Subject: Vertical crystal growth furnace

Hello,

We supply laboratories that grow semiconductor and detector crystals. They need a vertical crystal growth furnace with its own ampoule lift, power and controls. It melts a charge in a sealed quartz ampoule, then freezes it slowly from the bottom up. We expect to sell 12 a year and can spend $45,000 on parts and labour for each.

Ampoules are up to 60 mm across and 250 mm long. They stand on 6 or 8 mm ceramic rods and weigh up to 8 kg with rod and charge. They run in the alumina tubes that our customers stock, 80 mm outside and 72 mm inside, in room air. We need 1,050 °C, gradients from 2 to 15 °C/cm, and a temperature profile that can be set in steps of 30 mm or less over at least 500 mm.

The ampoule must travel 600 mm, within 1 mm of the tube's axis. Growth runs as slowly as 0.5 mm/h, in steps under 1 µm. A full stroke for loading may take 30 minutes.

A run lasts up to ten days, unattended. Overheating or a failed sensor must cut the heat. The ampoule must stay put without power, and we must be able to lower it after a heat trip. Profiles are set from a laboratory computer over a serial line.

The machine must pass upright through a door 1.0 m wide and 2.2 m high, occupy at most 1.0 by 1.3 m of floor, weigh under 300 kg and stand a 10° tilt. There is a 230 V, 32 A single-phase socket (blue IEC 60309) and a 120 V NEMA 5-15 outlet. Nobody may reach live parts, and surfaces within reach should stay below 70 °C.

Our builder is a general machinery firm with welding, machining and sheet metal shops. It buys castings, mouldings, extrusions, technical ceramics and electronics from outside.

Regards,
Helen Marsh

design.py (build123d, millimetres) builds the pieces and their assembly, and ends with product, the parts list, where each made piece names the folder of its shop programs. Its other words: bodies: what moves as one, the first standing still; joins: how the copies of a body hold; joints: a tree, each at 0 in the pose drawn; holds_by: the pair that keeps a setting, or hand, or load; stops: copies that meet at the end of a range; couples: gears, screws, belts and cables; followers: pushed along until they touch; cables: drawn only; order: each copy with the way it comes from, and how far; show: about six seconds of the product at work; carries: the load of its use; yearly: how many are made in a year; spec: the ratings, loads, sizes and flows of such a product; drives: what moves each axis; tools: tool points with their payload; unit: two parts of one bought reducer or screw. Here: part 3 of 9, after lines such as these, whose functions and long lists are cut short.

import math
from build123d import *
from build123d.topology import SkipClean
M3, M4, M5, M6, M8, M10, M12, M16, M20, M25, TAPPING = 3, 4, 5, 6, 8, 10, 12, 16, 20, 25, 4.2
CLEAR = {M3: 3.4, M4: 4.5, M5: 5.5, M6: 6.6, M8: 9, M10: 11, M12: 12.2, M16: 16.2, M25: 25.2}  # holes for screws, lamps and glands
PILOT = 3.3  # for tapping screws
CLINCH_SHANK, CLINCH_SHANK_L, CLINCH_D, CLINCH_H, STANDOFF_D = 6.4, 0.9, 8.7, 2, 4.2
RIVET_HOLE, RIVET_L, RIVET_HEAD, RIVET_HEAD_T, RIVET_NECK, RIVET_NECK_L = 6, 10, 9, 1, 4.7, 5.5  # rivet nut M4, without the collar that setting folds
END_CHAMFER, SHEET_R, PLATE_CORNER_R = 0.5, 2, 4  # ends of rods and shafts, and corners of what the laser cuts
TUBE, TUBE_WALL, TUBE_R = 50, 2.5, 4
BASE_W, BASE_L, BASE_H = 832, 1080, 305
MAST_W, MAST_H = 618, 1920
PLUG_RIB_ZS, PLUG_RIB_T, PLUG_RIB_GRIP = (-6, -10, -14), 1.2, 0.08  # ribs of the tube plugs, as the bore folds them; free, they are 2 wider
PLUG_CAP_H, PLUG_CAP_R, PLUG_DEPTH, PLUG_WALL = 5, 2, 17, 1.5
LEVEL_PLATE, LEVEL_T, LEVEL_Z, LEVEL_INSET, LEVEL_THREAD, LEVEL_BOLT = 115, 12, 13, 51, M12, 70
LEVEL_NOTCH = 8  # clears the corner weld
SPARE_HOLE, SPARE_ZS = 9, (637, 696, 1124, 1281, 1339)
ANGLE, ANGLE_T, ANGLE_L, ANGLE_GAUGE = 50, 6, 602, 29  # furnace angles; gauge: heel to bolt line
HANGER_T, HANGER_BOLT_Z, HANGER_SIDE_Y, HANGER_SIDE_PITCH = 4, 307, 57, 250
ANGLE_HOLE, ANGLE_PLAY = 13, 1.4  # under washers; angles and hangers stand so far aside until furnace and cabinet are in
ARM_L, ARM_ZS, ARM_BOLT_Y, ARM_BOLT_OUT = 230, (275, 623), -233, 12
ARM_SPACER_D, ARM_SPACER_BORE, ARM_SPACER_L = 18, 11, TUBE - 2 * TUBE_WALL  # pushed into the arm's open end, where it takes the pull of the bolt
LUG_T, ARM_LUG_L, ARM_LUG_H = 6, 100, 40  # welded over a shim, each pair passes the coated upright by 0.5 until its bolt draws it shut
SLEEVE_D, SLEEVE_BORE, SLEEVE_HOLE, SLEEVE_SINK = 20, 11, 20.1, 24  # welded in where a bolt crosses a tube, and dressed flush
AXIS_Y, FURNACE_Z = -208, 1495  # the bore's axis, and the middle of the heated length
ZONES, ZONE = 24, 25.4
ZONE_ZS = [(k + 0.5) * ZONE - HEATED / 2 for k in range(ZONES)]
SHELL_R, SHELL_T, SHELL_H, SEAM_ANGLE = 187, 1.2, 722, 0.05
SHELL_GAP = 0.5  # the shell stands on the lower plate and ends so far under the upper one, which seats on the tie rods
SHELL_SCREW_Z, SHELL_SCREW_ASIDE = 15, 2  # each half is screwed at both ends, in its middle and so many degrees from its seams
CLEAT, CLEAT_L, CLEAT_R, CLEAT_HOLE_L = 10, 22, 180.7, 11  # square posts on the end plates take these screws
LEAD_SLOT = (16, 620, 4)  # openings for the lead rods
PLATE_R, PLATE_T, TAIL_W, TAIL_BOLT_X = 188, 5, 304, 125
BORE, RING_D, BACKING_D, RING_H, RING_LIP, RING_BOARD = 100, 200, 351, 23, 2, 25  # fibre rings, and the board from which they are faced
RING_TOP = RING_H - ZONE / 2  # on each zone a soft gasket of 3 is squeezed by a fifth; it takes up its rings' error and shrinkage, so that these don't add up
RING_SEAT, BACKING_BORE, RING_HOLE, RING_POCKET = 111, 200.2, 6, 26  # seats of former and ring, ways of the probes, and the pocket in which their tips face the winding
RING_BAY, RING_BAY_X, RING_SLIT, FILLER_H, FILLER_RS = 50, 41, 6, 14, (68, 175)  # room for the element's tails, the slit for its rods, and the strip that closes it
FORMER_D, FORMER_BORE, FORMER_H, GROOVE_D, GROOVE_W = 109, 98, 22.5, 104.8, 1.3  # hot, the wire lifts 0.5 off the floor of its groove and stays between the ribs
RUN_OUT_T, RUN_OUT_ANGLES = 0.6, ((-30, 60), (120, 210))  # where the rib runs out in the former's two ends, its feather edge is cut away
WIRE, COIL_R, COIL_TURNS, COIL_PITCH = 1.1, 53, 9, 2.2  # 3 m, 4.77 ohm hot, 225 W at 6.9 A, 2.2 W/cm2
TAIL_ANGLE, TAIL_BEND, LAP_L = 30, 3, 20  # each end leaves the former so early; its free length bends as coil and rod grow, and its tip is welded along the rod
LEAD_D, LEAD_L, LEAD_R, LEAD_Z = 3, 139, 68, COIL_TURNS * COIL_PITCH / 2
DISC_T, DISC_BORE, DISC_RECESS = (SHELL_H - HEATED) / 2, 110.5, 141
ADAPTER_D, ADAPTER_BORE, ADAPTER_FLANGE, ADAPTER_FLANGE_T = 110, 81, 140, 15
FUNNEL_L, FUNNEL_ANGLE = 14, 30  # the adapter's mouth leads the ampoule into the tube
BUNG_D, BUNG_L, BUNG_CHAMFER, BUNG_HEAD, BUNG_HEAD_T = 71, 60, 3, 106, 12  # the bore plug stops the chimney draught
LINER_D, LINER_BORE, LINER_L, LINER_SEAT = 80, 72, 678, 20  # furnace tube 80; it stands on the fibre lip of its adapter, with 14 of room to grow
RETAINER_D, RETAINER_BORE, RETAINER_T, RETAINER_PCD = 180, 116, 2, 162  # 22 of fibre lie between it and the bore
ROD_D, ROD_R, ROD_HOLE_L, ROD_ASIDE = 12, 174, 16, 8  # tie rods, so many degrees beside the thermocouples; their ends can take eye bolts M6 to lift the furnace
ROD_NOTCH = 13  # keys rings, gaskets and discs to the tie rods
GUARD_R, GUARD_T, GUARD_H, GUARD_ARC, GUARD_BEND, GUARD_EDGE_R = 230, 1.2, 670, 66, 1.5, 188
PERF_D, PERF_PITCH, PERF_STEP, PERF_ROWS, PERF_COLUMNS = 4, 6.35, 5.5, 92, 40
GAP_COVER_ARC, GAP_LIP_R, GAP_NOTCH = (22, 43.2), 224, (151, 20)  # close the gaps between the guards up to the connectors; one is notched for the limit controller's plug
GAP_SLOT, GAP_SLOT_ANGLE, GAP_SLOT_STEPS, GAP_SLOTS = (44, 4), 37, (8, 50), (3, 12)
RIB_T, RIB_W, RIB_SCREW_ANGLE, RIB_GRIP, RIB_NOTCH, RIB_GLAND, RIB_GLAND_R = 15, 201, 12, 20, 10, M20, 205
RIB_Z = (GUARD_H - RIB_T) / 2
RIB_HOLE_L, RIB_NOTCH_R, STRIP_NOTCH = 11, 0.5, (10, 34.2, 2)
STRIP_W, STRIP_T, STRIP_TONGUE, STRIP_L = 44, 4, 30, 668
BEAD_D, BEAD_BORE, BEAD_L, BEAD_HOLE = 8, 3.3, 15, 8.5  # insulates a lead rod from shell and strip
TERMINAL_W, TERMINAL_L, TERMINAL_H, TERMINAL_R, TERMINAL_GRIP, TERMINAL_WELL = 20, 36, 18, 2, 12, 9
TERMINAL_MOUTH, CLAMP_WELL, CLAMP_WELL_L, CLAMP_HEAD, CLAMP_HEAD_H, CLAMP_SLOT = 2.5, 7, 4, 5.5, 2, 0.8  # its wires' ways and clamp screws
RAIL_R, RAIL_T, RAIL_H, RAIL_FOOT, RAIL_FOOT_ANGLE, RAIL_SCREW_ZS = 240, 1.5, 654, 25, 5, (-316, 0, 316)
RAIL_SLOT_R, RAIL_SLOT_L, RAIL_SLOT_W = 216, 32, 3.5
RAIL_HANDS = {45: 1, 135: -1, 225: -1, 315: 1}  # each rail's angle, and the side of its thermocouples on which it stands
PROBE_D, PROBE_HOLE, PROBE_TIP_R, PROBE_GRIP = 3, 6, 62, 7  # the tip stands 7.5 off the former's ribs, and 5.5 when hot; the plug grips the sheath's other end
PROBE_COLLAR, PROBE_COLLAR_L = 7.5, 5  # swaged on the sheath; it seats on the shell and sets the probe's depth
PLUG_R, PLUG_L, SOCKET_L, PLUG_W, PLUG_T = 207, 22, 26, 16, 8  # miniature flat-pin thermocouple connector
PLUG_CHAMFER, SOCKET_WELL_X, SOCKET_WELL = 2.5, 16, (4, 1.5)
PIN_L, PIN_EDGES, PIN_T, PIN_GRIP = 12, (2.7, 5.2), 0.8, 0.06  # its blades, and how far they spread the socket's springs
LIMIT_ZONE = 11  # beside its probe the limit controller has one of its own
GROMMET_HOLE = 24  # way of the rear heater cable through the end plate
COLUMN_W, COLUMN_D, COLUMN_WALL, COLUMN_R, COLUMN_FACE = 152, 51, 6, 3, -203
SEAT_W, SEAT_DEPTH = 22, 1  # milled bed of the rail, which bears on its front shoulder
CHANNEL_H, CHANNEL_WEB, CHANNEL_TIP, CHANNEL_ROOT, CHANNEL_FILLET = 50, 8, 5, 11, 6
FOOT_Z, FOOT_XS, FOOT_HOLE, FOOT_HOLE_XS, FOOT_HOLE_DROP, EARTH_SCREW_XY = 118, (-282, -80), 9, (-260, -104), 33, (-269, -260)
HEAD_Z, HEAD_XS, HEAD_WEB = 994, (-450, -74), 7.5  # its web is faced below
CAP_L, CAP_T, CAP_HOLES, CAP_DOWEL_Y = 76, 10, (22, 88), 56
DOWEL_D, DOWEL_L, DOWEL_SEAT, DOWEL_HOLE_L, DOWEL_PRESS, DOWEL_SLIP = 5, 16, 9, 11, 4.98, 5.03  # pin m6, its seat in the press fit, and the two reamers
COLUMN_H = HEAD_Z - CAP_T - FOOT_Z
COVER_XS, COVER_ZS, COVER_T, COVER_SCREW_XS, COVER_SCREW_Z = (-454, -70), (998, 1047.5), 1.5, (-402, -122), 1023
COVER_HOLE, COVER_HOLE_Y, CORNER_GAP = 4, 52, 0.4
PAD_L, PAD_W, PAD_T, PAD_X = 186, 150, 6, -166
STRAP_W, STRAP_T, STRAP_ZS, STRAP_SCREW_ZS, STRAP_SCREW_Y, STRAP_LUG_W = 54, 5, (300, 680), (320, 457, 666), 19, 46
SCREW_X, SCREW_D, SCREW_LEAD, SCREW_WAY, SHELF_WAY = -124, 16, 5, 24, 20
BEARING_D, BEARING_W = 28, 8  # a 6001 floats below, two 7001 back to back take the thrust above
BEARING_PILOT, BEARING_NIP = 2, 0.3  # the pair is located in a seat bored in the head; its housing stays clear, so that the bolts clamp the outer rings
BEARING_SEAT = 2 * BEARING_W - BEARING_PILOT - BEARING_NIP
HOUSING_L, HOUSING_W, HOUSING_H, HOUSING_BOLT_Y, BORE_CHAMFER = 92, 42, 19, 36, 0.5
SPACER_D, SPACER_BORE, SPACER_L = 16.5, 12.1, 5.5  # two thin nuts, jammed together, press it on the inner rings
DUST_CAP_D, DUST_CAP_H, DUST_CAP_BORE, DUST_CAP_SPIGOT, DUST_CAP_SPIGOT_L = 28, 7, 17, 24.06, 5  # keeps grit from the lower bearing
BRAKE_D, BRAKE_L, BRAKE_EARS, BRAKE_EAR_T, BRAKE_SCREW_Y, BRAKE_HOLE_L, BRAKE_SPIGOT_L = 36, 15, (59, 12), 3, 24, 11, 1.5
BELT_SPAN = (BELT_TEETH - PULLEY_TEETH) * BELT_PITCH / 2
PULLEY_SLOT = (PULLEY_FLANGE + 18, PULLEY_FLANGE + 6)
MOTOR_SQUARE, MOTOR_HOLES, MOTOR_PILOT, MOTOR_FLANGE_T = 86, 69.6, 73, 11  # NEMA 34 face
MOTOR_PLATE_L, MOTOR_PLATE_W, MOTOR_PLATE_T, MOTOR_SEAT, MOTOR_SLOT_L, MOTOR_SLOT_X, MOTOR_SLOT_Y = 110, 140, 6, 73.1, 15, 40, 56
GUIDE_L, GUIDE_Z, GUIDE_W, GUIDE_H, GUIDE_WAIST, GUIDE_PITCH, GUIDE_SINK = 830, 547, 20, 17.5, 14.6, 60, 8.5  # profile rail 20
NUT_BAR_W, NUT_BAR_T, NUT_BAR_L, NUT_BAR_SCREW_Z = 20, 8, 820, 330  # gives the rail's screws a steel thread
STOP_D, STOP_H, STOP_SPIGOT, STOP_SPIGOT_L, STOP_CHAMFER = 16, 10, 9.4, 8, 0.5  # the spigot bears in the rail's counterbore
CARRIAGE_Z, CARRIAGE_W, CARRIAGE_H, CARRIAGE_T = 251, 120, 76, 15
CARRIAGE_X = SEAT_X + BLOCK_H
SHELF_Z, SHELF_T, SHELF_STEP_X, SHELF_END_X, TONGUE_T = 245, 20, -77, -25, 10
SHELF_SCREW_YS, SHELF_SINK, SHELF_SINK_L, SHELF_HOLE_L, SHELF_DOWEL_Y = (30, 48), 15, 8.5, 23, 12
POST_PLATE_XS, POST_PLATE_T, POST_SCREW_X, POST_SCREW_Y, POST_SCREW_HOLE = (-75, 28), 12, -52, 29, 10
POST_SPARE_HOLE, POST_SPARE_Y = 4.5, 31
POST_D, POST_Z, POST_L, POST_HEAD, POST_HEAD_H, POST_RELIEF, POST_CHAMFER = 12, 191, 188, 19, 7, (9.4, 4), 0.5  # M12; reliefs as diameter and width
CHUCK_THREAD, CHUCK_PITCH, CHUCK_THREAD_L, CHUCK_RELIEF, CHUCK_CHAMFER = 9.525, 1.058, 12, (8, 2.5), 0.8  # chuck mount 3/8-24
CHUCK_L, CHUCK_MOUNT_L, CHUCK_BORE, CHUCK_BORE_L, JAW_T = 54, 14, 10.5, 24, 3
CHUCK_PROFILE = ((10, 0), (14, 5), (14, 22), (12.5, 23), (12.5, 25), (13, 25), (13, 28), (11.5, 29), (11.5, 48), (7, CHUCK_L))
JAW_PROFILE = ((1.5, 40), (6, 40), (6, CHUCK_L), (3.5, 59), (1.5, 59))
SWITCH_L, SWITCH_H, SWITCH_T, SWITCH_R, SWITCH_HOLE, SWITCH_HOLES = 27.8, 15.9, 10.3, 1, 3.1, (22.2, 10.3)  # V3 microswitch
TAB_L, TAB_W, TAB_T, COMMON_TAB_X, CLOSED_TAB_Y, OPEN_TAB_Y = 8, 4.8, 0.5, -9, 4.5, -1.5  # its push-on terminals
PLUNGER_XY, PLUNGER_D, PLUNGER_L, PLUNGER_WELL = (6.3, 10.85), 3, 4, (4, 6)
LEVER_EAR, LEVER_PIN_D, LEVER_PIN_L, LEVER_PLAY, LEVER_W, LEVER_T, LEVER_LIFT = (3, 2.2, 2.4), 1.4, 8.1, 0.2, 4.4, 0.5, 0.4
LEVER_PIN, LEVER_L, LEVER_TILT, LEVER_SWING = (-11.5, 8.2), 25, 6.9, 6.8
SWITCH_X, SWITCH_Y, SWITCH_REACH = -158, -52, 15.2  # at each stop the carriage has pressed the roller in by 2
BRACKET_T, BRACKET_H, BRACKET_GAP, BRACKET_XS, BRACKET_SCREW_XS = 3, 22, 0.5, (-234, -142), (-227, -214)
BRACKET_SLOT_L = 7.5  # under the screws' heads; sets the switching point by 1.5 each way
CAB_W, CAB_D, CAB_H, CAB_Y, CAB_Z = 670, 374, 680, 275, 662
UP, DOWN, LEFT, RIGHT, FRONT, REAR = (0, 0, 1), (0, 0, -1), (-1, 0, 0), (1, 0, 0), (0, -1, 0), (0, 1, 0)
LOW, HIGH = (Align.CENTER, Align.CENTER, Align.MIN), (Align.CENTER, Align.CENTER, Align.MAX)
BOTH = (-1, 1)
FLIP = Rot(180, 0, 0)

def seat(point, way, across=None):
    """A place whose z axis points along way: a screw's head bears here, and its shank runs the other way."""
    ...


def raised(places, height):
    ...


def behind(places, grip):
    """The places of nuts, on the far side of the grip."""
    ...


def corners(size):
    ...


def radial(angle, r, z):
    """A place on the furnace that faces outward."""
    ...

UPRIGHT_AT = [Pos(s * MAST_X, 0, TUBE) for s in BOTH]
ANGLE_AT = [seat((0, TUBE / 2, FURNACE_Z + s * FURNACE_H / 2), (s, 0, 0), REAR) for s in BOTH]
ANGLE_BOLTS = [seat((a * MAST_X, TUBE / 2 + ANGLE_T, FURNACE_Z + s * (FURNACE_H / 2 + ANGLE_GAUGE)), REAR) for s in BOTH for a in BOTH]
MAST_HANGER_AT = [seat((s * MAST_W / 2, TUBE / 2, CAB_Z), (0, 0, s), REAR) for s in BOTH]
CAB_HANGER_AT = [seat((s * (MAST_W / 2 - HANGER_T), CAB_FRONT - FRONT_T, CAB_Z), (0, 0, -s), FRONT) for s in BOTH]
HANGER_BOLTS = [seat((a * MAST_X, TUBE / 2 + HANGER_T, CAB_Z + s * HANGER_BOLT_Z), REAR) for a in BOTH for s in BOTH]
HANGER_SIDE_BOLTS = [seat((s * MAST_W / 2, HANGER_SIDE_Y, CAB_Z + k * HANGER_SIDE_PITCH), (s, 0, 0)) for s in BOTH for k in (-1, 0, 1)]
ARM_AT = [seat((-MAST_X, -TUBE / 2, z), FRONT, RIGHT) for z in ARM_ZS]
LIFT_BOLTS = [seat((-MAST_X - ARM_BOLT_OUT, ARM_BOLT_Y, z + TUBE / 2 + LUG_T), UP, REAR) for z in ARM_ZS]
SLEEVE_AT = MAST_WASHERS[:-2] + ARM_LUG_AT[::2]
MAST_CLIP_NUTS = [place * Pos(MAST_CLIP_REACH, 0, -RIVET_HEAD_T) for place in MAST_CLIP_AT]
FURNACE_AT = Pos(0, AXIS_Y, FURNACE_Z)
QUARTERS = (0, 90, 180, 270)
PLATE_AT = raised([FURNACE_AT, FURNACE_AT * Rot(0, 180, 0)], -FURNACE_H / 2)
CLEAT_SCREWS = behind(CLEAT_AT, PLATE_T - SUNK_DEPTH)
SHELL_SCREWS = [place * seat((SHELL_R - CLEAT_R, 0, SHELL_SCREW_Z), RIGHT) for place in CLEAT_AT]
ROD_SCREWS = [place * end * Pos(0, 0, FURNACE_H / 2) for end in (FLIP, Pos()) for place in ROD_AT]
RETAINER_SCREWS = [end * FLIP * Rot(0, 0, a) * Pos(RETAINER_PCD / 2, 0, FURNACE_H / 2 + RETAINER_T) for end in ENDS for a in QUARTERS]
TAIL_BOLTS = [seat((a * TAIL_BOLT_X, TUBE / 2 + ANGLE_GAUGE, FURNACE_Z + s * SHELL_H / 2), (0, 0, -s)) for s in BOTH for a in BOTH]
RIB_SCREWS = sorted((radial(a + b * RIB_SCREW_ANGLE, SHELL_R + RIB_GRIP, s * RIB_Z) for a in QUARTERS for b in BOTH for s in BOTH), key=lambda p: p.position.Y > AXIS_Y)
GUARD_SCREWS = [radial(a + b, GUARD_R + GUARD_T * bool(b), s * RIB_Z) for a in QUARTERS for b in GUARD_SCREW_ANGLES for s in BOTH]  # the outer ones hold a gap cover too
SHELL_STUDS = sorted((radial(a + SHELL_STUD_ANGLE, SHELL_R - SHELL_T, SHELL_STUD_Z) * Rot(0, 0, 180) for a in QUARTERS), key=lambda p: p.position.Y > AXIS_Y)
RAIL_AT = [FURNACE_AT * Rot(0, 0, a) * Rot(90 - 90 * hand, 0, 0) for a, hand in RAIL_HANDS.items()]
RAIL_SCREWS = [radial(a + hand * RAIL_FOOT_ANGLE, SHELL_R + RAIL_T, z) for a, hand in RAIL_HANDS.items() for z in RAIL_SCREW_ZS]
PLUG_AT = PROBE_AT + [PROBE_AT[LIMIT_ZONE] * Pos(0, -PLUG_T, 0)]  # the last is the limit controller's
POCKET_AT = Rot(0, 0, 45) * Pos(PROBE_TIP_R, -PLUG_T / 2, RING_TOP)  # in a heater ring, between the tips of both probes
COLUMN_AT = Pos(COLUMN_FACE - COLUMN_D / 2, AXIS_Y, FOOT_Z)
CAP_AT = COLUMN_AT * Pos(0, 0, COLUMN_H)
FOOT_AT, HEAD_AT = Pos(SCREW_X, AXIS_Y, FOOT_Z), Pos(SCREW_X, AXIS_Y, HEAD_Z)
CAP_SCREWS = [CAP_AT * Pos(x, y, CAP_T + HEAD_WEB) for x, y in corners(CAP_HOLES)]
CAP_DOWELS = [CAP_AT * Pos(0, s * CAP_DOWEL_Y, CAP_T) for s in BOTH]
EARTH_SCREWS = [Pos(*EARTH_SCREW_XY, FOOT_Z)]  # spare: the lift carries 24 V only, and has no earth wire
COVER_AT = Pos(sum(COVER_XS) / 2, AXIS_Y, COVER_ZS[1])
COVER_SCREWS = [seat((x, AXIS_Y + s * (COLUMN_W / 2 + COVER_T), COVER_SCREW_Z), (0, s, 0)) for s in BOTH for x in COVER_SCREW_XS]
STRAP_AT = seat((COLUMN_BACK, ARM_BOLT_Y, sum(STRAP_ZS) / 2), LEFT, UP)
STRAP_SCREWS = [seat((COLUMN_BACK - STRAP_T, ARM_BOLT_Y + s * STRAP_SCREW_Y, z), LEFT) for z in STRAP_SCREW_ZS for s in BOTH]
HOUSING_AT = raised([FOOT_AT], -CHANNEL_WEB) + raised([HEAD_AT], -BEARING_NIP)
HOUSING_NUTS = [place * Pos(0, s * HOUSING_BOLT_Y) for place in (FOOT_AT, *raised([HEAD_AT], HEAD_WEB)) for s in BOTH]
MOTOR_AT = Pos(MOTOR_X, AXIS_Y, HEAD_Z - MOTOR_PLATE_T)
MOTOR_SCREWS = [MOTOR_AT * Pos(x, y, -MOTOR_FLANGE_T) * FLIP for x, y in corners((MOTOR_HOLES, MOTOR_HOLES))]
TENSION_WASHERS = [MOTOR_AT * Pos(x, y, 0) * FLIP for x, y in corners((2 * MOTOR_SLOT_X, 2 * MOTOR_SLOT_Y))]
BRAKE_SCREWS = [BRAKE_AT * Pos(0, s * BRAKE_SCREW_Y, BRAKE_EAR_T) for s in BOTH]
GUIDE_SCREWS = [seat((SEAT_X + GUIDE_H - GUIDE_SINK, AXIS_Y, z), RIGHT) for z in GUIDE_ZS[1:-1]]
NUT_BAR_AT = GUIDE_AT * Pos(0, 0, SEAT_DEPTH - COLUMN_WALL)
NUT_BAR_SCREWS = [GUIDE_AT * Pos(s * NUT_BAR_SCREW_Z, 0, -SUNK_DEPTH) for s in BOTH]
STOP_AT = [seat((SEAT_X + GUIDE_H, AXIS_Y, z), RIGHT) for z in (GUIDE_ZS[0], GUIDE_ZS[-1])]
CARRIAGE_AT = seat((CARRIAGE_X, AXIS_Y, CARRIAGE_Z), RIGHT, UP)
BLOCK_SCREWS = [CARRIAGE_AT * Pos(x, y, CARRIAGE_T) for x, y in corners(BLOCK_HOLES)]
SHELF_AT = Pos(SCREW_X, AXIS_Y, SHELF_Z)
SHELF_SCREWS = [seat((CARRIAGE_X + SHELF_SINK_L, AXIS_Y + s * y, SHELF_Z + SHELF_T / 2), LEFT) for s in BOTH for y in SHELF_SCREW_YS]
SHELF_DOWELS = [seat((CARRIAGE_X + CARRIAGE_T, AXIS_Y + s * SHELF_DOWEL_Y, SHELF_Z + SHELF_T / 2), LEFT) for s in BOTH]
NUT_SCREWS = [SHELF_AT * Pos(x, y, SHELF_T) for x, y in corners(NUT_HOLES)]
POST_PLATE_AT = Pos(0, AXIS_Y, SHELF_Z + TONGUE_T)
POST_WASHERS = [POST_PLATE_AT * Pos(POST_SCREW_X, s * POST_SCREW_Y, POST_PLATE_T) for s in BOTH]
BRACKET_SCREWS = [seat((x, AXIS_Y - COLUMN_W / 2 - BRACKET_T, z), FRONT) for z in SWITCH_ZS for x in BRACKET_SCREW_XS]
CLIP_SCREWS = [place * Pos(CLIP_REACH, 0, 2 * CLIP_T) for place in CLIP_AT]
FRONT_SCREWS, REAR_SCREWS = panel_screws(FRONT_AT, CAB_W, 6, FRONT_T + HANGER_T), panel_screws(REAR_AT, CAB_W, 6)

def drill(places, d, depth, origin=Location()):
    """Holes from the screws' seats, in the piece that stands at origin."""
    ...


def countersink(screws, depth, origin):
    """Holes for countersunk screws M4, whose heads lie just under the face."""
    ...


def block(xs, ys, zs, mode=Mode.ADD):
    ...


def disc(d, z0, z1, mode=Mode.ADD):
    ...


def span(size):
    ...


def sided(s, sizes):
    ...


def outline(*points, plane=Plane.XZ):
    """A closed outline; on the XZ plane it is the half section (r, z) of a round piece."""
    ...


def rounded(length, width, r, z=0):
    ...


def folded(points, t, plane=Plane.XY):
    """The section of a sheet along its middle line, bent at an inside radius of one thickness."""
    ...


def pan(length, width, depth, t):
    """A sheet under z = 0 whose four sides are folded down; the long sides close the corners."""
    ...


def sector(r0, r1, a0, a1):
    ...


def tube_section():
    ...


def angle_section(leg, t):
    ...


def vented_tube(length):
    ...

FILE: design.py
def sleeve_holes(origin):
    """A hole with a weld chamfer in each wall."""
    with Locations(*[origin.inverse() * place for place in SLEEVE_AT + behind(SLEEVE_AT, TUBE)]):
        CounterSinkHole(SLEEVE_HOLE / 2, SLEEVE_SINK / 2, 2 * TUBE_WALL, 90)


def make_side_tube():
    with BuildPart() as tube:
        extrude(tube_section(), BASE_L)
    return tube.part


def make_cross_tube():
    return vented_tube(BASE_W - 2 * TUBE)


def make_base_post():
    return vented_tube(BASE_H - 2 * TUBE)


def make_crossbar():
    return vented_tube(MAST_W - 2 * TUBE)


def make_left_upright():
    with BuildPart() as upright:
        extrude(tube_section(), MAST_H - TUBE)
        sleeve_holes(UPRIGHT_AT[0])
        drill(MAST_CLIP_NUTS, RIVET_HOLE, 2 * TUBE_WALL, UPRIGHT_AT[0])
    return upright.part


def make_right_upright():
    with BuildPart() as upright:
        extrude(tube_section(), MAST_H - TUBE)
        sleeve_holes(UPRIGHT_AT[1])
        drill(MAST_CLIP_NUTS, RIVET_HOLE, 2 * TUBE_WALL, UPRIGHT_AT[1])
        drill([seat((0, -TUBE / 2, z - TUBE), FRONT) for z in SPARE_ZS], SPARE_HOLE, TUBE)
    return upright.part


def make_levelling_plate():
    with BuildPart() as plate:
        Box(LEVEL_PLATE, LEVEL_PLATE, LEVEL_T, align=Align.MIN)
        chamfer(plate.edges().filter_by(Axis.Z).sort_by_distance((0, 0, 0))[0], LEVEL_NOTCH)
        drill([Pos(LEVEL_INSET, LEVEL_INSET, LEVEL_T)], LEVEL_THREAD, LEVEL_T)
    return plate.part


def make_furnace_angle():
    with BuildPart() as angle:
        extrude(angle_section(ANGLE, ANGLE_T), ANGLE_L / 2, both=True)
        drill(ANGLE_BOLTS, ANGLE_HOLE, ANGLE_T, ANGLE_AT[0])
        drill(TAIL_BOLTS, CLEAR[M8], PLATE_T + ANGLE_T, ANGLE_AT[0])
    return angle.part


def make_mast_hanger():
    with BuildPart() as angle:
        extrude(angle_section(ANGLE, HANGER_T), CAB_H / 2, both=True)
        drill(HANGER_BOLTS, ANGLE_HOLE, HANGER_T, MAST_HANGER_AT[0])
        drill(HANGER_SIDE_BOLTS, CLEAR[M8], HANGER_T, MAST_HANGER_AT[0])
    return angle.part


def make_cabinet_hanger():
    with BuildPart() as angle:
        extrude(angle_section(ANGLE, HANGER_T), CAB_H / 2, both=True)
        drill(FRONT_SCREWS, CLEAR[M5], HANGER_T, CAB_HANGER_AT[0])
        drill(HANGER_SIDE_BOLTS, CLEAR[M8], 2 * HANGER_T, CAB_HANGER_AT[0])
    return angle.part


def make_lift_arm():
    with BuildPart() as arm:
        extrude(tube_section(), ARM_L)
        drill(LIFT_BOLTS[:1], CLEAR[M10], LUG_T + TUBE, ARM_AT[0])
    return arm.part


def make_arm_spacer():
    return make_ring(ARM_SPACER_BORE, ARM_SPACER_D, ARM_SPACER_L)


def make_crush_sleeve():
    with BuildPart() as sleeve:
        disc(SLEEVE_D, -TUBE, 0)
        Hole(SLEEVE_BORE / 2)
    return sleeve.part


def make_arm_lug():
    with BuildPart() as lug:
        with BuildSketch():
            with Locations(((ARM_LUG_L - ARM_LUG_H) / 2, 0)):
                RectangleRounded(ARM_LUG_L, ARM_LUG_H, PLATE_CORNER_R)
            Circle(CLEAR[M10] / 2, mode=Mode.SUBTRACT)
        extrude(amount=LUG_T)
    return lug.part


def make_tube_plug():
    inside, stem, hollow = [TUBE - 2 * TUBE_WALL - 2 * k * PLUG_WALL for k in range(3)]
    with BuildPart() as plug:
        extrude(rounded(TUBE, TUBE, TUBE_R), PLUG_CAP_H)
        fillet(plug.edges().group_by(Axis.Z)[-1], PLUG_CAP_R)
        extrude(rounded(stem, stem, PLUG_WALL), -PLUG_DEPTH)
        for z in PLUG_RIB_ZS:
            extrude(rounded(inside + PLUG_RIB_GRIP, inside + PLUG_RIB_GRIP, TUBE_R, z), PLUG_RIB_T)
        extrude(rounded(hollow, hollow, PLUG_WALL), -PLUG_DEPTH, mode=Mode.SUBTRACT)
    return plug.part


# ---------------------------------------------------------------- furnace
def make_end_plate():
    tail = TUBE / 2 + ANGLE - AXIS_Y
    with BuildPart() as plate:
        with BuildSketch():
            Circle(PLATE_R)
            with Locations((0, tail / 2)):
                RectangleRounded(TAIL_W, tail, PLATE_CORNER_R)
            Circle(DISC_RECESS / 2, mode=Mode.SUBTRACT)
            with Locations((0, RIB_GLAND_R)):
                Circle(GROMMET_HOLE / 2, mode=Mode.SUBTRACT)
        extrude(amount=PLATE_T)
        drill(ROD_SCREWS[:4], CLEAR[M6], PLATE_T, PLATE_AT[0])
        drill(TAIL_BOLTS[:2], CLEAR[M8], PLATE_T, PLATE_AT[0])
        drill(RETAINER_SCREWS[:4], M4, RETAINER_T + PLATE_T, PLATE_AT[0])
        countersink(CLEAT_SCREWS[:6], PLATE_T, PLATE_AT[0])
    return plate.part


def make_tie_rod():
    with BuildPart() as rod:
        Cylinder(ROD_D / 2, SHELL_H)
        chamfer(rod.edges().filter_by(GeomType.CIRCLE), END_CHAMFER)
        drill([end * Pos(0, 0, SHELL_H / 2) for end in (Pos(), FLIP)], M6, ROD_HOLE_L)
    return rod.part


def make_shell_cleat():
    with BuildPart() as cleat:
        Box(CLEAT, CLEAT, CLEAT_L, align=LOW)
        drill([FLIP], M4, CLEAT_HOLE_L)
        drill([seat((CLEAT / 2, 0, SHELL_SCREW_Z), RIGHT)], M4, CLEAT)
    return cleat.part


def shell_half(start):
    """Half of the case, from the angle start; its two seams lie behind the side guards."""
    with BuildPart() as shell:
        extrude(Pos(0, 0, -SHELL_H / 2) * sector(SHELL_R - SHELL_T, SHELL_R, start + SEAM_ANGLE, start + 180 - SEAM_ANGLE), SHELL_H - SHELL_GAP, dir=UP)
        with BuildSketch(*[Plane.YZ.rotated((0, 0, start + a)).offset(SHELL_R) for a in QUARTERS[:3]]):
            RectangleRounded(*LEAD_SLOT)
        extrude(amount=-4 * SHELL_T, mode=Mode.SUBTRACT)
        drill([radial(start + a, SHELL_R, z) for a in (45, 135) for z in ZONE_ZS], PROBE_HOLE, 2 * SHELL_T, FURNACE_AT)
        drill([PLUG_AT[-1] * seat((SHELL_R - PLUG_R, 0, 0), RIGHT)], PROBE_HOLE, 2 * SHELL_T, FURNACE_AT)
        drill(SHELL_SCREWS, CLEAR[M4], 2 * SHELL_T, FURNACE_AT)
        drill(raised(SHELL_STUDS, SHELL_T), M5, 2 * SHELL_T, FURNACE_AT)
        drill(RIB_SCREWS, CLINCH_SHANK, RIB_GRIP + 2 * SHELL_T, FURNACE_AT)
        drill(RAIL_SCREWS, PILOT, RAIL_T + 2 * SHELL_T, FURNACE_AT)
    return shell.part


def make_front_shell():
    return shell_half(180)


def make_rear_shell():
    return shell_half(0)


def zone_ways():
    """The slit for a zone's lead rods; 45 degrees further on the way of its thermocouple, and beside that one for a limit probe."""
    block((0, BACKING_D), span(RING_SLIT), span(ZONE), Mode.SUBTRACT)
    drill([Rot(0, 0, 45) * seat((BACKING_D / 2, y, 0), RIGHT) for y in (0, -PLUG_T)], RING_HOLE, BACKING_D / 2)

def rod_notches(z0, z1):
    """Four pairs of notches, so that a layer goes down the tie rods only at whole quarter turns."""
    with Locations(*[Rot(0, 0, a + s * ROD_ASIDE) * Pos(ROD_R, 0, 0) for a in RAIL_HANDS for s in BOTH]):
        disc(ROD_NOTCH, z0, z1, Mode.SUBTRACT)


def make_heater_ring():
    with BuildPart() as ring:
        disc(RING_D, -ZONE / 2, RING_TOP)
        Hole(BORE / 2)
        disc(RING_SEAT, RING_LIP - ZONE / 2, RING_TOP, Mode.SUBTRACT)
        drill([Pos(RING_BAY_X, 0, RING_TOP)], RING_BAY, RING_H)
        drill([POCKET_AT], RING_POCKET, RING_H - RING_LIP)
        zone_ways()
    return ring.part


def make_backing_ring():
    with BuildPart() as ring:
        disc(BACKING_D, -ZONE / 2, RING_TOP)
        Hole(BACKING_BORE / 2)
        rod_notches(-ZONE / 2, RING_TOP)
        zone_ways()
    return ring.part


def make_zone_gasket():
    with BuildPart() as gasket:
        with BuildSketch(Plane.XY.offset(RING_TOP)):
            Circle(BACKING_D / 2)
            Circle(RING_SEAT / 2, mode=Mode.SUBTRACT)
            with Locations((RING_BAY_X, 0)):
                Circle(RING_BAY / 2, mode=Mode.SUBTRACT)
                Rectangle(BACKING_D, RING_SLIT, align=(Align.MIN, Align.CENTER), mode=Mode.SUBTRACT)
        extrude(amount=ZONE - RING_H)
        rod_notches(RING_TOP, ZONE / 2)
    return gasket.part


def make_slit_filler():
    with BuildPart() as filler:
        Box(FILLER_RS[1] - FILLER_RS[0], FILLER_H, RING_SLIT, align=LOW)
    return filler.part


def make_coil_former():
    foot = RING_LIP - ZONE / 2
    with BuildPart() as groove:  # one turn
        with BuildSketch(Plane.XZ):
            with Locations((FORMER_D / 2, 0)):
                Rectangle(FORMER_D - GROOVE_D, GROOVE_W)
        sweep(path=Edge.make_helix(COIL_PITCH, COIL_PITCH, FORMER_D / 2), is_frenet=True)
    with BuildPart() as former:
        disc(FORMER_D, foot, foot + FORMER_H)
        with Locations(*[(0, 0, k * COIL_PITCH - LEAD_Z) for k in range(-1, COIL_TURNS + 2)]):
            add(groove.part, mode=Mode.SUBTRACT)
        for z, angles in zip((foot, foot + FORMER_H), RUN_OUT_ANGLES):
            extrude(Pos(0, 0, z) * sector((GROOVE_D - RUN_OUT_T) / 2, FORMER_D, *angles), RUN_OUT_T, both=True, mode=Mode.SUBTRACT)
        Hole(FORMER_BORE / 2)
    return former.part


def element_tail(end):
    """Where the lower (-1) or upper (1) end of the wire leaves the former, its knee, and its tip beside the rod."""
    a, beside = math.radians(TAIL_ANGLE), (LEAD_D + WIRE) / 2
    start = COIL_R * math.cos(a), COIL_R * math.sin(a), LEAD_Z - COIL_PITCH * TAIL_ANGLE / 360
    knee = (COIL_R - beside * math.sin(a)) / math.cos(a), beside, LEAD_Z
    return [Vector(x, -end * y, end * z) for x, y, z in (start, knee, (LEAD_R + LAP_L, beside, LEAD_Z))]


def make_element():
    low = element_tail(-1)[0].Z
    with BuildLine() as line:
        add(Edge.make_helix(COIL_PITCH, -2 * low, COIL_R, (0, 0, low)).rotate(Axis.Z, TAIL_ANGLE))
        for end in BOTH:
            FilletPolyline(*element_tail(end), radius=TAIL_BEND)
    path = line.wire()
    with BuildPart() as element:
        with BuildSketch(Plane(path @ 0, z_dir=path % 0)):
            Circle(WIRE / 2)
        sweep(path=path)
    return element.part


def make_lead_rod():
    with BuildPart() as rod:
        Cylinder(LEAD_D / 2, LEAD_L, align=LOW)
    return rod.part


def make_end_disc():
    with BuildPart() as board:
        disc(BACKING_D, 0, DISC_T)
        with Locations(FLIP):
            CounterBoreHole(DISC_BORE / 2, DISC_RECESS / 2, ADAPTER_FLANGE_T - PLATE_T)
        rod_notches(0, DISC_T)
    return board.part


def make_tube_adapter():
    with BuildPart() as adapter:
        disc(ADAPTER_FLANGE, 0, ADAPTER_FLANGE_T)
        disc(ADAPTER_D, 0, PLATE_T + DISC_T)
        Hole(LINER_BORE / 2)
        disc(ADAPTER_BORE, LINER_SEAT, PLATE_T + DISC_T, Mode.SUBTRACT)
        Cone(LINER_BORE / 2 + FUNNEL_L * math.tan(math.radians(FUNNEL_ANGLE)), LINER_BORE / 2, FUNNEL_L, align=LOW, mode=Mode.SUBTRACT)
    return adapter.part


def make_retainer():
    with BuildPart() as ring:
        with BuildSketch():
            Circle(RETAINER_D / 2)
            Circle(RETAINER_BORE / 2, mode=Mode.SUBTRACT)
            with PolarLocations(RETAINER_PCD / 2, 4):
                Circle(CLEAR[M4] / 2, mode=Mode.SUBTRACT)
        extrude(amount=RETAINER_T)
    return ring.part


def make_process_tube():
    with BuildPart() as tube:
        disc(LINER_D, 0, LINER_L)
        Hole(LINER_BORE / 2)
    return tube.part


def make_bore_plug():
    with BuildPart() as plug:
        disc(BUNG_HEAD, 0, BUNG_HEAD_T)
        disc(BUNG_D, -BUNG_L, 0)
        chamfer(plug.edges().sort_by(Axis.Z)[0], BUNG_CHAMFER)
    return plug.part


def rolled_section(r, edge_r, arc, turned):
    """A rolled arc; its edges at the angles turned are bent in toward the shell, as far as edge_r."""
    with BuildSketch() as section:
        add(sector(r - GUARD_T, r, *arc))
        for a in turned:
            with Locations(Rot(0, 0, a) * Pos(edge_r, -math.copysign(GUARD_T / 2, a))):
                Rectangle(r - edge_r - GUARD_T / 2, GUARD_T, align=(Align.MIN, Align.CENTER))
            corner = Vector(r, 0).rotate(Axis.Z, a)
            fillet(section.vertices().sort_by_distance(corner)[1], GUARD_BEND)
            fillet(section.vertices().sort_by_distance(corner)[0], GUARD_BEND + GUARD_T)
    return section.sketch


def make_guard():
    step = math.degrees(PERF_STEP / (GUARD_R - GUARD_T / 2))
    field, field_h = PERF_COLUMNS * step / 2, (PERF_ROWS + 1) * PERF_PITCH
    with BuildPart() as stave:  # two staggered columns of holes
        extrude(sector(GUARD_R - GUARD_T, GUARD_R, -step, step), field_h / 2, both=True)
        drill([Rot(0, 0, s * step / 2) * seat((GUARD_R + 1, 0, (k - (PERF_ROWS - 1) / 2 + s / 4) * PERF_PITCH), RIGHT) for s in BOTH for k in range(PERF_ROWS)], PERF_D, 4)
    with BuildPart() as margin:
        extrude(rolled_section(GUARD_R, GUARD_EDGE_R, span(GUARD_ARC), span(GUARD_ARC)), GUARD_H / 2, both=True)
        drill(GUARD_SCREWS[:6], CLEAR[M4], 4 * GUARD_T, FURNACE_AT)
        extrude(sector(SHELL_R, GUARD_R + 1, -field, field), field_h / 2, both=True, mode=Mode.SUBTRACT)
    staves = [Rot(0, 0, (2 * k + 1) * step - field) * stave.part for k in range(PERF_COLUMNS // 2)]
    with SkipClean():
        return margin.part.fuse(*staves, glue=True)


def make_gap_cover():
    """Lies on a guard's edge and reaches to the connectors; turned end for end it serves the other edge."""
    with BuildPart() as cover:
        extrude(rolled_section(GUARD_R + GUARD_T, GAP_LIP_R, GAP_COVER_ARC, GAP_COVER_ARC[1:]), GUARD_H / 2, both=True)
        with BuildSketch(Plane.YZ.rotated((0, 0, GAP_SLOT_ANGLE)).offset(GUARD_R + 2 * GUARD_T)):
            with GridLocations(*GAP_SLOT_STEPS, *GAP_SLOTS):
                SlotOverall(*GAP_SLOT, rotation=90)
        extrude(amount=-4 * GUARD_T, mode=Mode.SUBTRACT)
        drill(GUARD_SCREWS[4:6], CLEAR[M4], 2 * GUARD_T, FURNACE_AT)
    return cover.part


def make_notched_gap_cover():
    edge, height = GAP_NOTCH
    with BuildPart() as cover:
        add(make_gap_cover())
        block((0, GUARD_R), (edge, GUARD_R), (ZONE_ZS[LIMIT_ZONE] - height / 2, ZONE_ZS[LIMIT_ZONE] + height / 2), Mode.SUBTRACT)
    return cover.part


def rib_outline():
    with BuildSketch() as rib:
        add(sector(SHELL_R, GUARD_R - GUARD_T, *span(GUARD_ARC)))
        Rectangle(2 * GUARD_R, RIB_W, mode=Mode.INTERSECT)
        with Locations((SHELL_R + STRIP_T, 0)):  # notch for the terminal strip
            RectangleRounded(*STRIP_NOTCH, align=(Align.MAX, Align.CENTER), mode=Mode.SUBTRACT)
        with Locations(*[Rot(0, 0, s * RIB_SCREW_ANGLE) * Pos(SHELL_R + RIB_GRIP) for s in BOTH]):  # seats of its screws, and ways for the air
            RectangleRounded(2 * RIB_GRIP, RIB_NOTCH, RIB_NOTCH_R, align=(Align.MIN, Align.CENTER), mode=Mode.SUBTRACT)
    return rib.sketch


def make_upper_rib():
    origin = FURNACE_AT * Pos(0, 0, RIB_Z)
    with BuildPart() as rib:
        extrude(rib_outline(), RIB_T / 2, both=True)
        drill(GUARD_SCREWS[:6], M4, RIB_HOLE_L, origin)
        drill(RIB_SCREWS, CLEAR[M5], RIB_GRIP + 1, origin)
    return rib.part


def make_lower_rib():
    with BuildPart() as rib:
        add(make_upper_rib())
        drill([Pos(RIB_GLAND_R, 0, RIB_T / 2)], RIB_GLAND, RIB_T)  # gland thread M20 x 1.5
    return rib.part


def make_terminal_strip():
    """Pierced for every second zone; turned end for end it serves the others."""
    with BuildPart() as strip:
        with BuildSketch():
            Rectangle(STRIP_W, GUARD_H - 2 * RIB_T)
            Rectangle(STRIP_TONGUE, STRIP_L)
            with Locations(*[(0, z) for z in ZONE_ZS[::2]]):
                Circle(M4 / 2, mode=Mode.SUBTRACT)
                with Locations((0, -LEAD_Z), (0, LEAD_Z)):
                    Circle(BEAD_HOLE / 2, mode=Mode.SUBTRACT)
        extrude(amount=STRIP_T)
    return strip.part


def make_zone_terminal():
    mouths, head = [seat((s * TERMINAL_W / 2, s * LEAD_Z, TERMINAL_H / 2), (s, 0, 0)) for s in BOTH], CLAMP_HEAD_H - CLAMP_WELL_L
    with BuildPart() as terminal:
        extrude(rounded(TERMINAL_W, TERMINAL_L, TERMINAL_R), TERMINAL_H)
        with Locations((0, 0, TERMINAL_H)):
            CounterBoreHole(CLEAR[M4] / 2, TERMINAL_WELL / 2, TERMINAL_H - TERMINAL_GRIP)
        drill([Pos(0, s * LEAD_Z, TERMINAL_H) for s in BOTH], LEAD_D, TERMINAL_H)
        drill(mouths, TERMINAL_MOUTH, TERMINAL_W / 2)
        with Locations(*behind(mouths, TERMINAL_W)):
            disc(CLAMP_WELL, -CLAMP_WELL_L, 0, Mode.SUBTRACT)
            disc(CLAMP_HEAD, -CLAMP_WELL_L, head)
            block(span(CLAMP_HEAD), span(CLAMP_SLOT), (head - CLAMP_HEAD_H / 2, head), Mode.SUBTRACT)
    return terminal.part


def make_connector_rail():
    lean, web = math.radians(RAIL_FOOT_ANGLE), (PLUG_T + RAIL_T) / 2
    foot = [((SHELL_R + RAIL_T / 2 - y * math.sin(lean)) / math.cos(lean), y) for y in (web, RAIL_FOOT)]
    with BuildPart() as rail:
        extrude(folded([(RAIL_R, web), *foot], RAIL_T), RAIL_H / 2, both=True)
        with BuildSketch(Plane.XZ):
            with Locations(*[(RAIL_SLOT_R, z) for z in ZONE_ZS]):
                SlotOverall(RAIL_SLOT_L, RAIL_SLOT_W)
        extrude(amount=-PLUG_T, mode=Mode.SUBTRACT)
        drill(RAIL_SCREWS[:3], CLEAR[M4], RAIL_T, RAIL_AT[0])
    return rail.part


def make_thermocouple_sheath():
    with BuildPart() as sheath:
        with BuildSketch(Plane.YZ.offset(PROBE_GRIP)):
            Circle(PROBE_D / 2)
        extrude(amount=PROBE_TIP_R - PLUG_R - PROBE_GRIP)
        with BuildSketch(Plane.YZ.offset(SHELL_R - PLUG_R)):
            Circle(PROBE_COLLAR / 2)
        extrude(amount=PROBE_COLLAR_L)
    return sheath.part


def connector_pins(start, t, mode):
    for s in BOTH:
        block((start, start + PIN_L), span(t), sided(s, PIN_EDGES), mode)


def make_thermocouple_plug():
    with BuildPart() as plug:
        block((0, PLUG_L), span(PLUG_T), span(PLUG_W))
        chamfer(plug.edges().filter_by(Axis.Y).group_by(Axis.X)[0], PLUG_CHAMFER)
        connector_pins(PLUG_L, PIN_T, Mode.ADD)
        drill([seat((PLUG_L / 2, PLUG_T / 2, 0), REAR)], M3, PLUG_T)
        drill([seat((0, 0, 0), LEFT)], PROBE_D, PROBE_GRIP)
    return plug.part


def make_thermocouple_socket():
    with BuildPart() as socket:
        block((0, SOCKET_L), span(PLUG_T), span(PLUG_W))
        chamfer(socket.edges().filter_by(Axis.Y).group_by(Axis.X)[-1], PLUG_CHAMFER)
        connector_pins(0, PIN_T - PIN_GRIP, Mode.SUBTRACT)
        drill([seat((SOCKET_WELL_X, s * PLUG_T / 2, 0), (0, s, 0)) for s in BOTH], *SOCKET_WELL)
    return socket.part


# ---------------------------------------------------------------- lift
def channel_section(x, way):
    """The lift's channel, with its web on z = 0 and its tapered flanges toward way."""
    half = [(COLUMN_W / 2, 0), (COLUMN_W / 2, CHANNEL_H), (COLUMN_W / 2 - CHANNEL_TIP, CHANNEL_H), (COLUMN_W / 2 - CHANNEL_ROOT, CHANNEL_WEB)]
    with BuildSketch(Plane.YZ.offset(x - SCREW_X)) as sketch:
        add(outline(*[(y, way * z) for y, z in half], *[(-y, way * z) for y, z in half[::-1]], plane=Plane.XY))
        fillet(sketch.vertices().group_by(Axis.Y)[1], CHANNEL_FILLET)
    return sketch.sketch


def make_column():
    with BuildPart() as column:
        with BuildSketch():
            RectangleRounded(COLUMN_D, COLUMN_W, COLUMN_R)
            Rectangle(COLUMN_D - 2 * COLUMN_WALL, COLUMN_W - 2 * COLUMN_WALL, mode=Mode.SUBTRACT)
            with Locations((COLUMN_D / 2, (SEAT_W - GUIDE_W) / 2)):
                Rectangle(2 * SEAT_DEPTH, SEAT_W, mode=Mode.SUBTRACT)
        extrude(amount=COLUMN_H)
        drill(GUIDE_SCREWS + STOP_AT, CLEAR[M5], GUIDE_H + 2 * COLUMN_WALL, COLUMN_AT)
        countersink(NUT_BAR_SCREWS, COLUMN_WALL, COLUMN_AT)
        drill(STRAP_SCREWS, M6, STRAP_T + COLUMN_WALL, COLUMN_AT)
        drill(BRACKET_SCREWS + CLIP_SCREWS, M4, 2 * COLUMN_WALL, COLUMN_AT)
    return column.part


def make_nut_bar():
    with BuildPart() as bar:
        Box(NUT_BAR_L, NUT_BAR_W, NUT_BAR_T, align=HIGH)
        drill(GUIDE_SCREWS + STOP_AT, M5, GUIDE_H + COLUMN_WALL + NUT_BAR_T, NUT_BAR_AT)
        drill(NUT_BAR_SCREWS, M4, COLUMN_WALL + NUT_BAR_T, NUT_BAR_AT)
    return bar.part


def make_column_foot():
    with BuildPart() as foot:
        extrude(channel_section(FOOT_XS[0], -1), FOOT_XS[1] - FOOT_XS[0], dir=RIGHT)
        Hole(SCREW_WAY / 2)
        drill(HOUSING_NUTS[:2], CLEAR[M6], CHANNEL_WEB, FOOT_AT)
        drill(EARTH_SCREWS, M5, CHANNEL_WEB, FOOT_AT)
        drill([seat((x - SCREW_X, -COLUMN_W / 2, -FOOT_HOLE_DROP), FRONT) for x in FOOT_HOLE_XS], FOOT_HOLE, COLUMN_W)
    return foot.part


def make_column_cap():
    with BuildPart() as cap:
        extrude(rounded(CAP_L, COLUMN_W, COLUMN_R), CAP_T)
        drill(CAP_SCREWS, M6, HEAD_WEB + CAP_T, CAP_AT)
        drill(CAP_DOWELS, DOWEL_PRESS, CAP_T, CAP_AT)
    return cap.part


def head_section():
    return Pos(0, 0, HEAD_WEB - CHANNEL_WEB) * channel_section(HEAD_XS[0], 1)


def make_head_channel():
    with BuildPart() as head:
        extrude(head_section(), HEAD_XS[1] - HEAD_XS[0], dir=RIGHT)
        split(bisect_by=Plane.XY, keep=Keep.TOP)
        with Locations(FLIP):
            CounterBoreHole(SCREW_WAY / 2, BEARING_D / 2, BEARING_PILOT)  # 28 H7 for bearing 7001
        with BuildSketch():
            with Locations((-BELT_SPAN, 0)):
                SlotOverall(*PULLEY_SLOT)
        extrude(amount=HEAD_WEB, mode=Mode.SUBTRACT)
        drill(HOUSING_NUTS[2:] + CAP_SCREWS, CLEAR[M6], HEAD_WEB, HEAD_AT)
        drill(raised(CAP_DOWELS, HEAD_WEB), DOWEL_SLIP, HEAD_WEB, HEAD_AT)
        drill(raised(TENSION_WASHERS, -MOTOR_PLATE_T), M6, HEAD_WEB, HEAD_AT)
        drill(COVER_SCREWS, M4, COVER_T + CHANNEL_ROOT, HEAD_AT)
    return head.part


def make_belt_cover():
    length, height = COVER_XS[1] - COVER_XS[0], COVER_ZS[1] - COVER_ZS[0]
    with BuildPart() as cover:
        pan(length, COLUMN_W + 2 * COVER_T, height, COVER_T)
        drill(COVER_SCREWS, CLEAR[M4], COVER_T, COVER_AT)
        drill([seat((length / 2, s * COVER_HOLE_Y, -height / 2), RIGHT) for s in BOTH], COVER_HOLE, COVER_T)
    return cover.part


def make_heat_pad():
    with BuildPart() as pad:
        extrude(rounded(PAD_L, PAD_W, SHEET_R), PAD_T)
    return pad.part


def make_column_strap():
    with BuildPart() as strap:
        extrude(rounded(STRAP_ZS[1] - STRAP_ZS[0], STRAP_W, SHEET_R), STRAP_T)
        drill(STRAP_SCREWS, CLEAR[M6], STRAP_T, STRAP_AT)
    return strap.part


def make_strap_lug():
    with BuildPart() as lug:
        with Locations((0, -ARM_BOLT_OUT)):
            Box(STRAP_LUG_W, TUBE, LUG_T, align=HIGH)
        Hole(CLEAR[M10] / 2)
    return lug.part


def make_bearing_housing():
    with BuildPart() as housing:
        with BuildSketch():
            SlotOverall(HOUSING_L, HOUSING_W, rotation=90)
        extrude(amount=-HOUSING_H)
        CounterBoreHole(SCREW_WAY / 2, BEARING_D / 2, BEARING_SEAT)  # 28 H7 for bearings 6001 and 7001
        chamfer(housing.faces().sort_by(Axis.Z)[-1].inner_wires()[0].edges(), BORE_CHAMFER)
        drill([Pos(0, s * HOUSING_BOLT_Y) for s in BOTH], CLEAR[M6], HOUSING_H)
        drill(BRAKE_SCREWS, M4, BRAKE_EAR_T + BRAKE_HOLE_L, HOUSING_AT[0])
    return housing.part


def make_bearing_spacer():
    return make_ring(SPACER_BORE, SPACER_D, SPACER_L)


def make_end_stop():
    with BuildPart() as stop:
        disc(STOP_D, 0, STOP_H)
        disc(STOP_SPIGOT, -STOP_SPIGOT_L, 0)
        chamfer(stop.edges().sort_by(Axis.Z)[0], STOP_CHAMFER)
        Hole(CLEAR[M5] / 2)
    return stop.part


def make_dust_cap():
    with BuildPart() as cap:
        disc(DUST_CAP_D, 0, DUST_CAP_H)
        disc(DUST_CAP_SPIGOT, -DUST_CAP_SPIGOT_L, 0)
        chamfer(cap.edges().sort_by(Axis.Z)[0], BORE_CHAMFER)
        Hole(DUST_CAP_BORE / 2)
    return cap.part


def make_motor_plate():
    with BuildPart() as plate:
        with BuildSketch():
            RectangleRounded(MOTOR_PLATE_L, MOTOR_PLATE_W, PLATE_CORNER_R)
            Circle(MOTOR_SEAT / 2, mode=Mode.SUBTRACT)
            with GridLocations(2 * MOTOR_SLOT_X, 2 * MOTOR_SLOT_Y, 2, 2):  # slots tension the belt
                SlotOverall(MOTOR_SLOT_L, CLEAR[M6], mode=Mode.SUBTRACT)
        extrude(amount=MOTOR_PLATE_T)
        drill(MOTOR_SCREWS, M5, MOTOR_FLANGE_T + MOTOR_PLATE_T, MOTOR_AT)
    return plate.part


def make_carriage_plate():
    with BuildPart() as plate:
        Box(CARRIAGE_H, CARRIAGE_W, CARRIAGE_T, align=LOW)
        drill(BLOCK_SCREWS, CLEAR[M6], CARRIAGE_T, CARRIAGE_AT)
        drill(SHELF_SCREWS, CLEAR[M8], CARRIAGE_T, CARRIAGE_AT)
        drill(raised(SHELF_SCREWS, SHELF_SINK_L), SHELF_SINK, SHELF_SINK_L, CARRIAGE_AT)
        drill(raised(SHELF_DOWELS, CARRIAGE_T), DOWEL_SLIP, CARRIAGE_T, CARRIAGE_AT)
    return plate.part


def make_carriage_shelf():
    with BuildPart() as shelf:
        block((CARRIAGE_X + CARRIAGE_T - SCREW_X, SHELF_END_X - SCREW_X), span(CARRIAGE_W), (0, SHELF_T))
        block((SHELF_STEP_X - SCREW_X, SHELF_END_X - SCREW_X), span(CARRIAGE_W), (TONGUE_T, SHELF_T), Mode.SUBTRACT)
        Hole(SHELF_WAY / 2)
        drill(NUT_SCREWS, CLEAR[M6], SHELF_T, SHELF_AT)
        drill(raised(SHELF_SCREWS, SHELF_SINK_L - CARRIAGE_T), M8, SHELF_HOLE_L, SHELF_AT)
        drill(SHELF_DOWELS, DOWEL_PRESS, DOWEL_HOLE_L, SHELF_AT)
        drill(POST_WASHERS, M6, POST_PLATE_T + TONGUE_T, SHELF_AT)
    return shelf.part


def make_post_plate():
    with BuildPart() as plate:
        block(POST_PLATE_XS, span(CARRIAGE_W), (0, POST_PLATE_T))
        Hole(POST_D / 2)
        drill(POST_WASHERS, POST_SCREW_HOLE, POST_PLATE_T, POST_PLATE_AT)  # 2 of play each way centres the post under the bore
        with Locations(*[(0, s * POST_SPARE_Y) for s in BOTH]):
            Hole(POST_SPARE_HOLE / 2)
    return plate.part


def make_ampoule_post():
    with BuildPart() as stem:
        hex_body(POST_HEAD, POST_HEAD_H)
        for d, z0, z1, (neck, width), size in ((POST_D, POST_HEAD_H, POST_L, POST_RELIEF, POST_CHAMFER),
            (CHUCK_THREAD, POST_L, POST_L + CHUCK_THREAD_L, CHUCK_RELIEF, CHUCK_CHAMFER)):
            disc(neck, z0, z0 + width)
            disc(d, z0 + width, z1)
            chamfer(stem.edges().sort_by(Axis.Z)[-1], size)
    return stem.part


def make_chuck():
    with BuildPart() as chuck:
        revolve(outline((0, 0), *CHUCK_PROFILE, (0, CHUCK_L)))
        disc(CHUCK_THREAD, 0, CHUCK_MOUNT_L, Mode.SUBTRACT)
        disc(CHUCK_BORE, CHUCK_L - CHUCK_BORE_L, CHUCK_L, Mode.SUBTRACT)
        for a in (0, 120, 240):
            extrude(outline(*JAW_PROFILE, plane=Plane.XZ.rotated((0, 0, a))), JAW_T / 2, both=True)
    return chuck.part


def make_switch_bracket():
    t, (x0, x1), step = BRACKET_T / 2, BRACKET_XS, COLUMN_W / 2 + SWITCH_Y
    with BuildPart() as bracket:
        extrude(folded([(x0 - COLUMN_FACE, -t), (t + BRACKET_GAP, -t), (t + BRACKET_GAP, step + t), (x1 - COLUMN_FACE, step + t)], BRACKET_T), BRACKET_H / 2, both=True)
        with BuildSketch(Plane.XZ):
            with Locations(*[(x - COLUMN_FACE, 0) for x in BRACKET_SCREW_XS]):
                SlotOverall(BRACKET_SLOT_L, CLEAR[M4], rotation=90)
        extrude(amount=BRACKET_T, mode=Mode.SUBTRACT)
        drill([seat((SWITCH_X - COLUMN_FACE + x, step, z), FRONT) for x, z in corners(SWITCH_HOLES)], M3, BRACKET_T)
    return bracket.part


def make_limit_switch_body():
    with BuildPart() as body:
        extrude(rounded(SWITCH_L, SWITCH_H, SWITCH_R), SWITCH_T / 2, both=True)
        with Locations(*[(*LEVER_PIN, z) for z in span(SWITCH_T - LEVER_EAR[2])]):
            Box(*LEVER_EAR)
        with Locations(LEVER_PIN):
            disc(LEVER_PIN_D + LEVER_PLAY, *span(LEVER_PIN_L + LEVER_PLAY), Mode.SUBTRACT)
        drill([Pos(s * SWITCH_HOLES[0] / 2, -s * SWITCH_HOLES[1] / 2, SWITCH_T / 2) for s in BOTH], SWITCH_HOLE, SWITCH_T)
        drill([seat((PLUNGER_XY[0], SWITCH_H / 2, 0), REAR)], *PLUNGER_WELL)
        with Locations((COMMON_TAB_X, -(SWITCH_H + TAB_L) / 2)):
            Box(TAB_T, TAB_L, TAB_W)
        with Locations(*[((SWITCH_L + TAB_L) / 2, y) for y in (CLOSED_TAB_Y, OPEN_TAB_Y)]):
            Box(TAB_L, TAB_T, TAB_W)
    return body.part
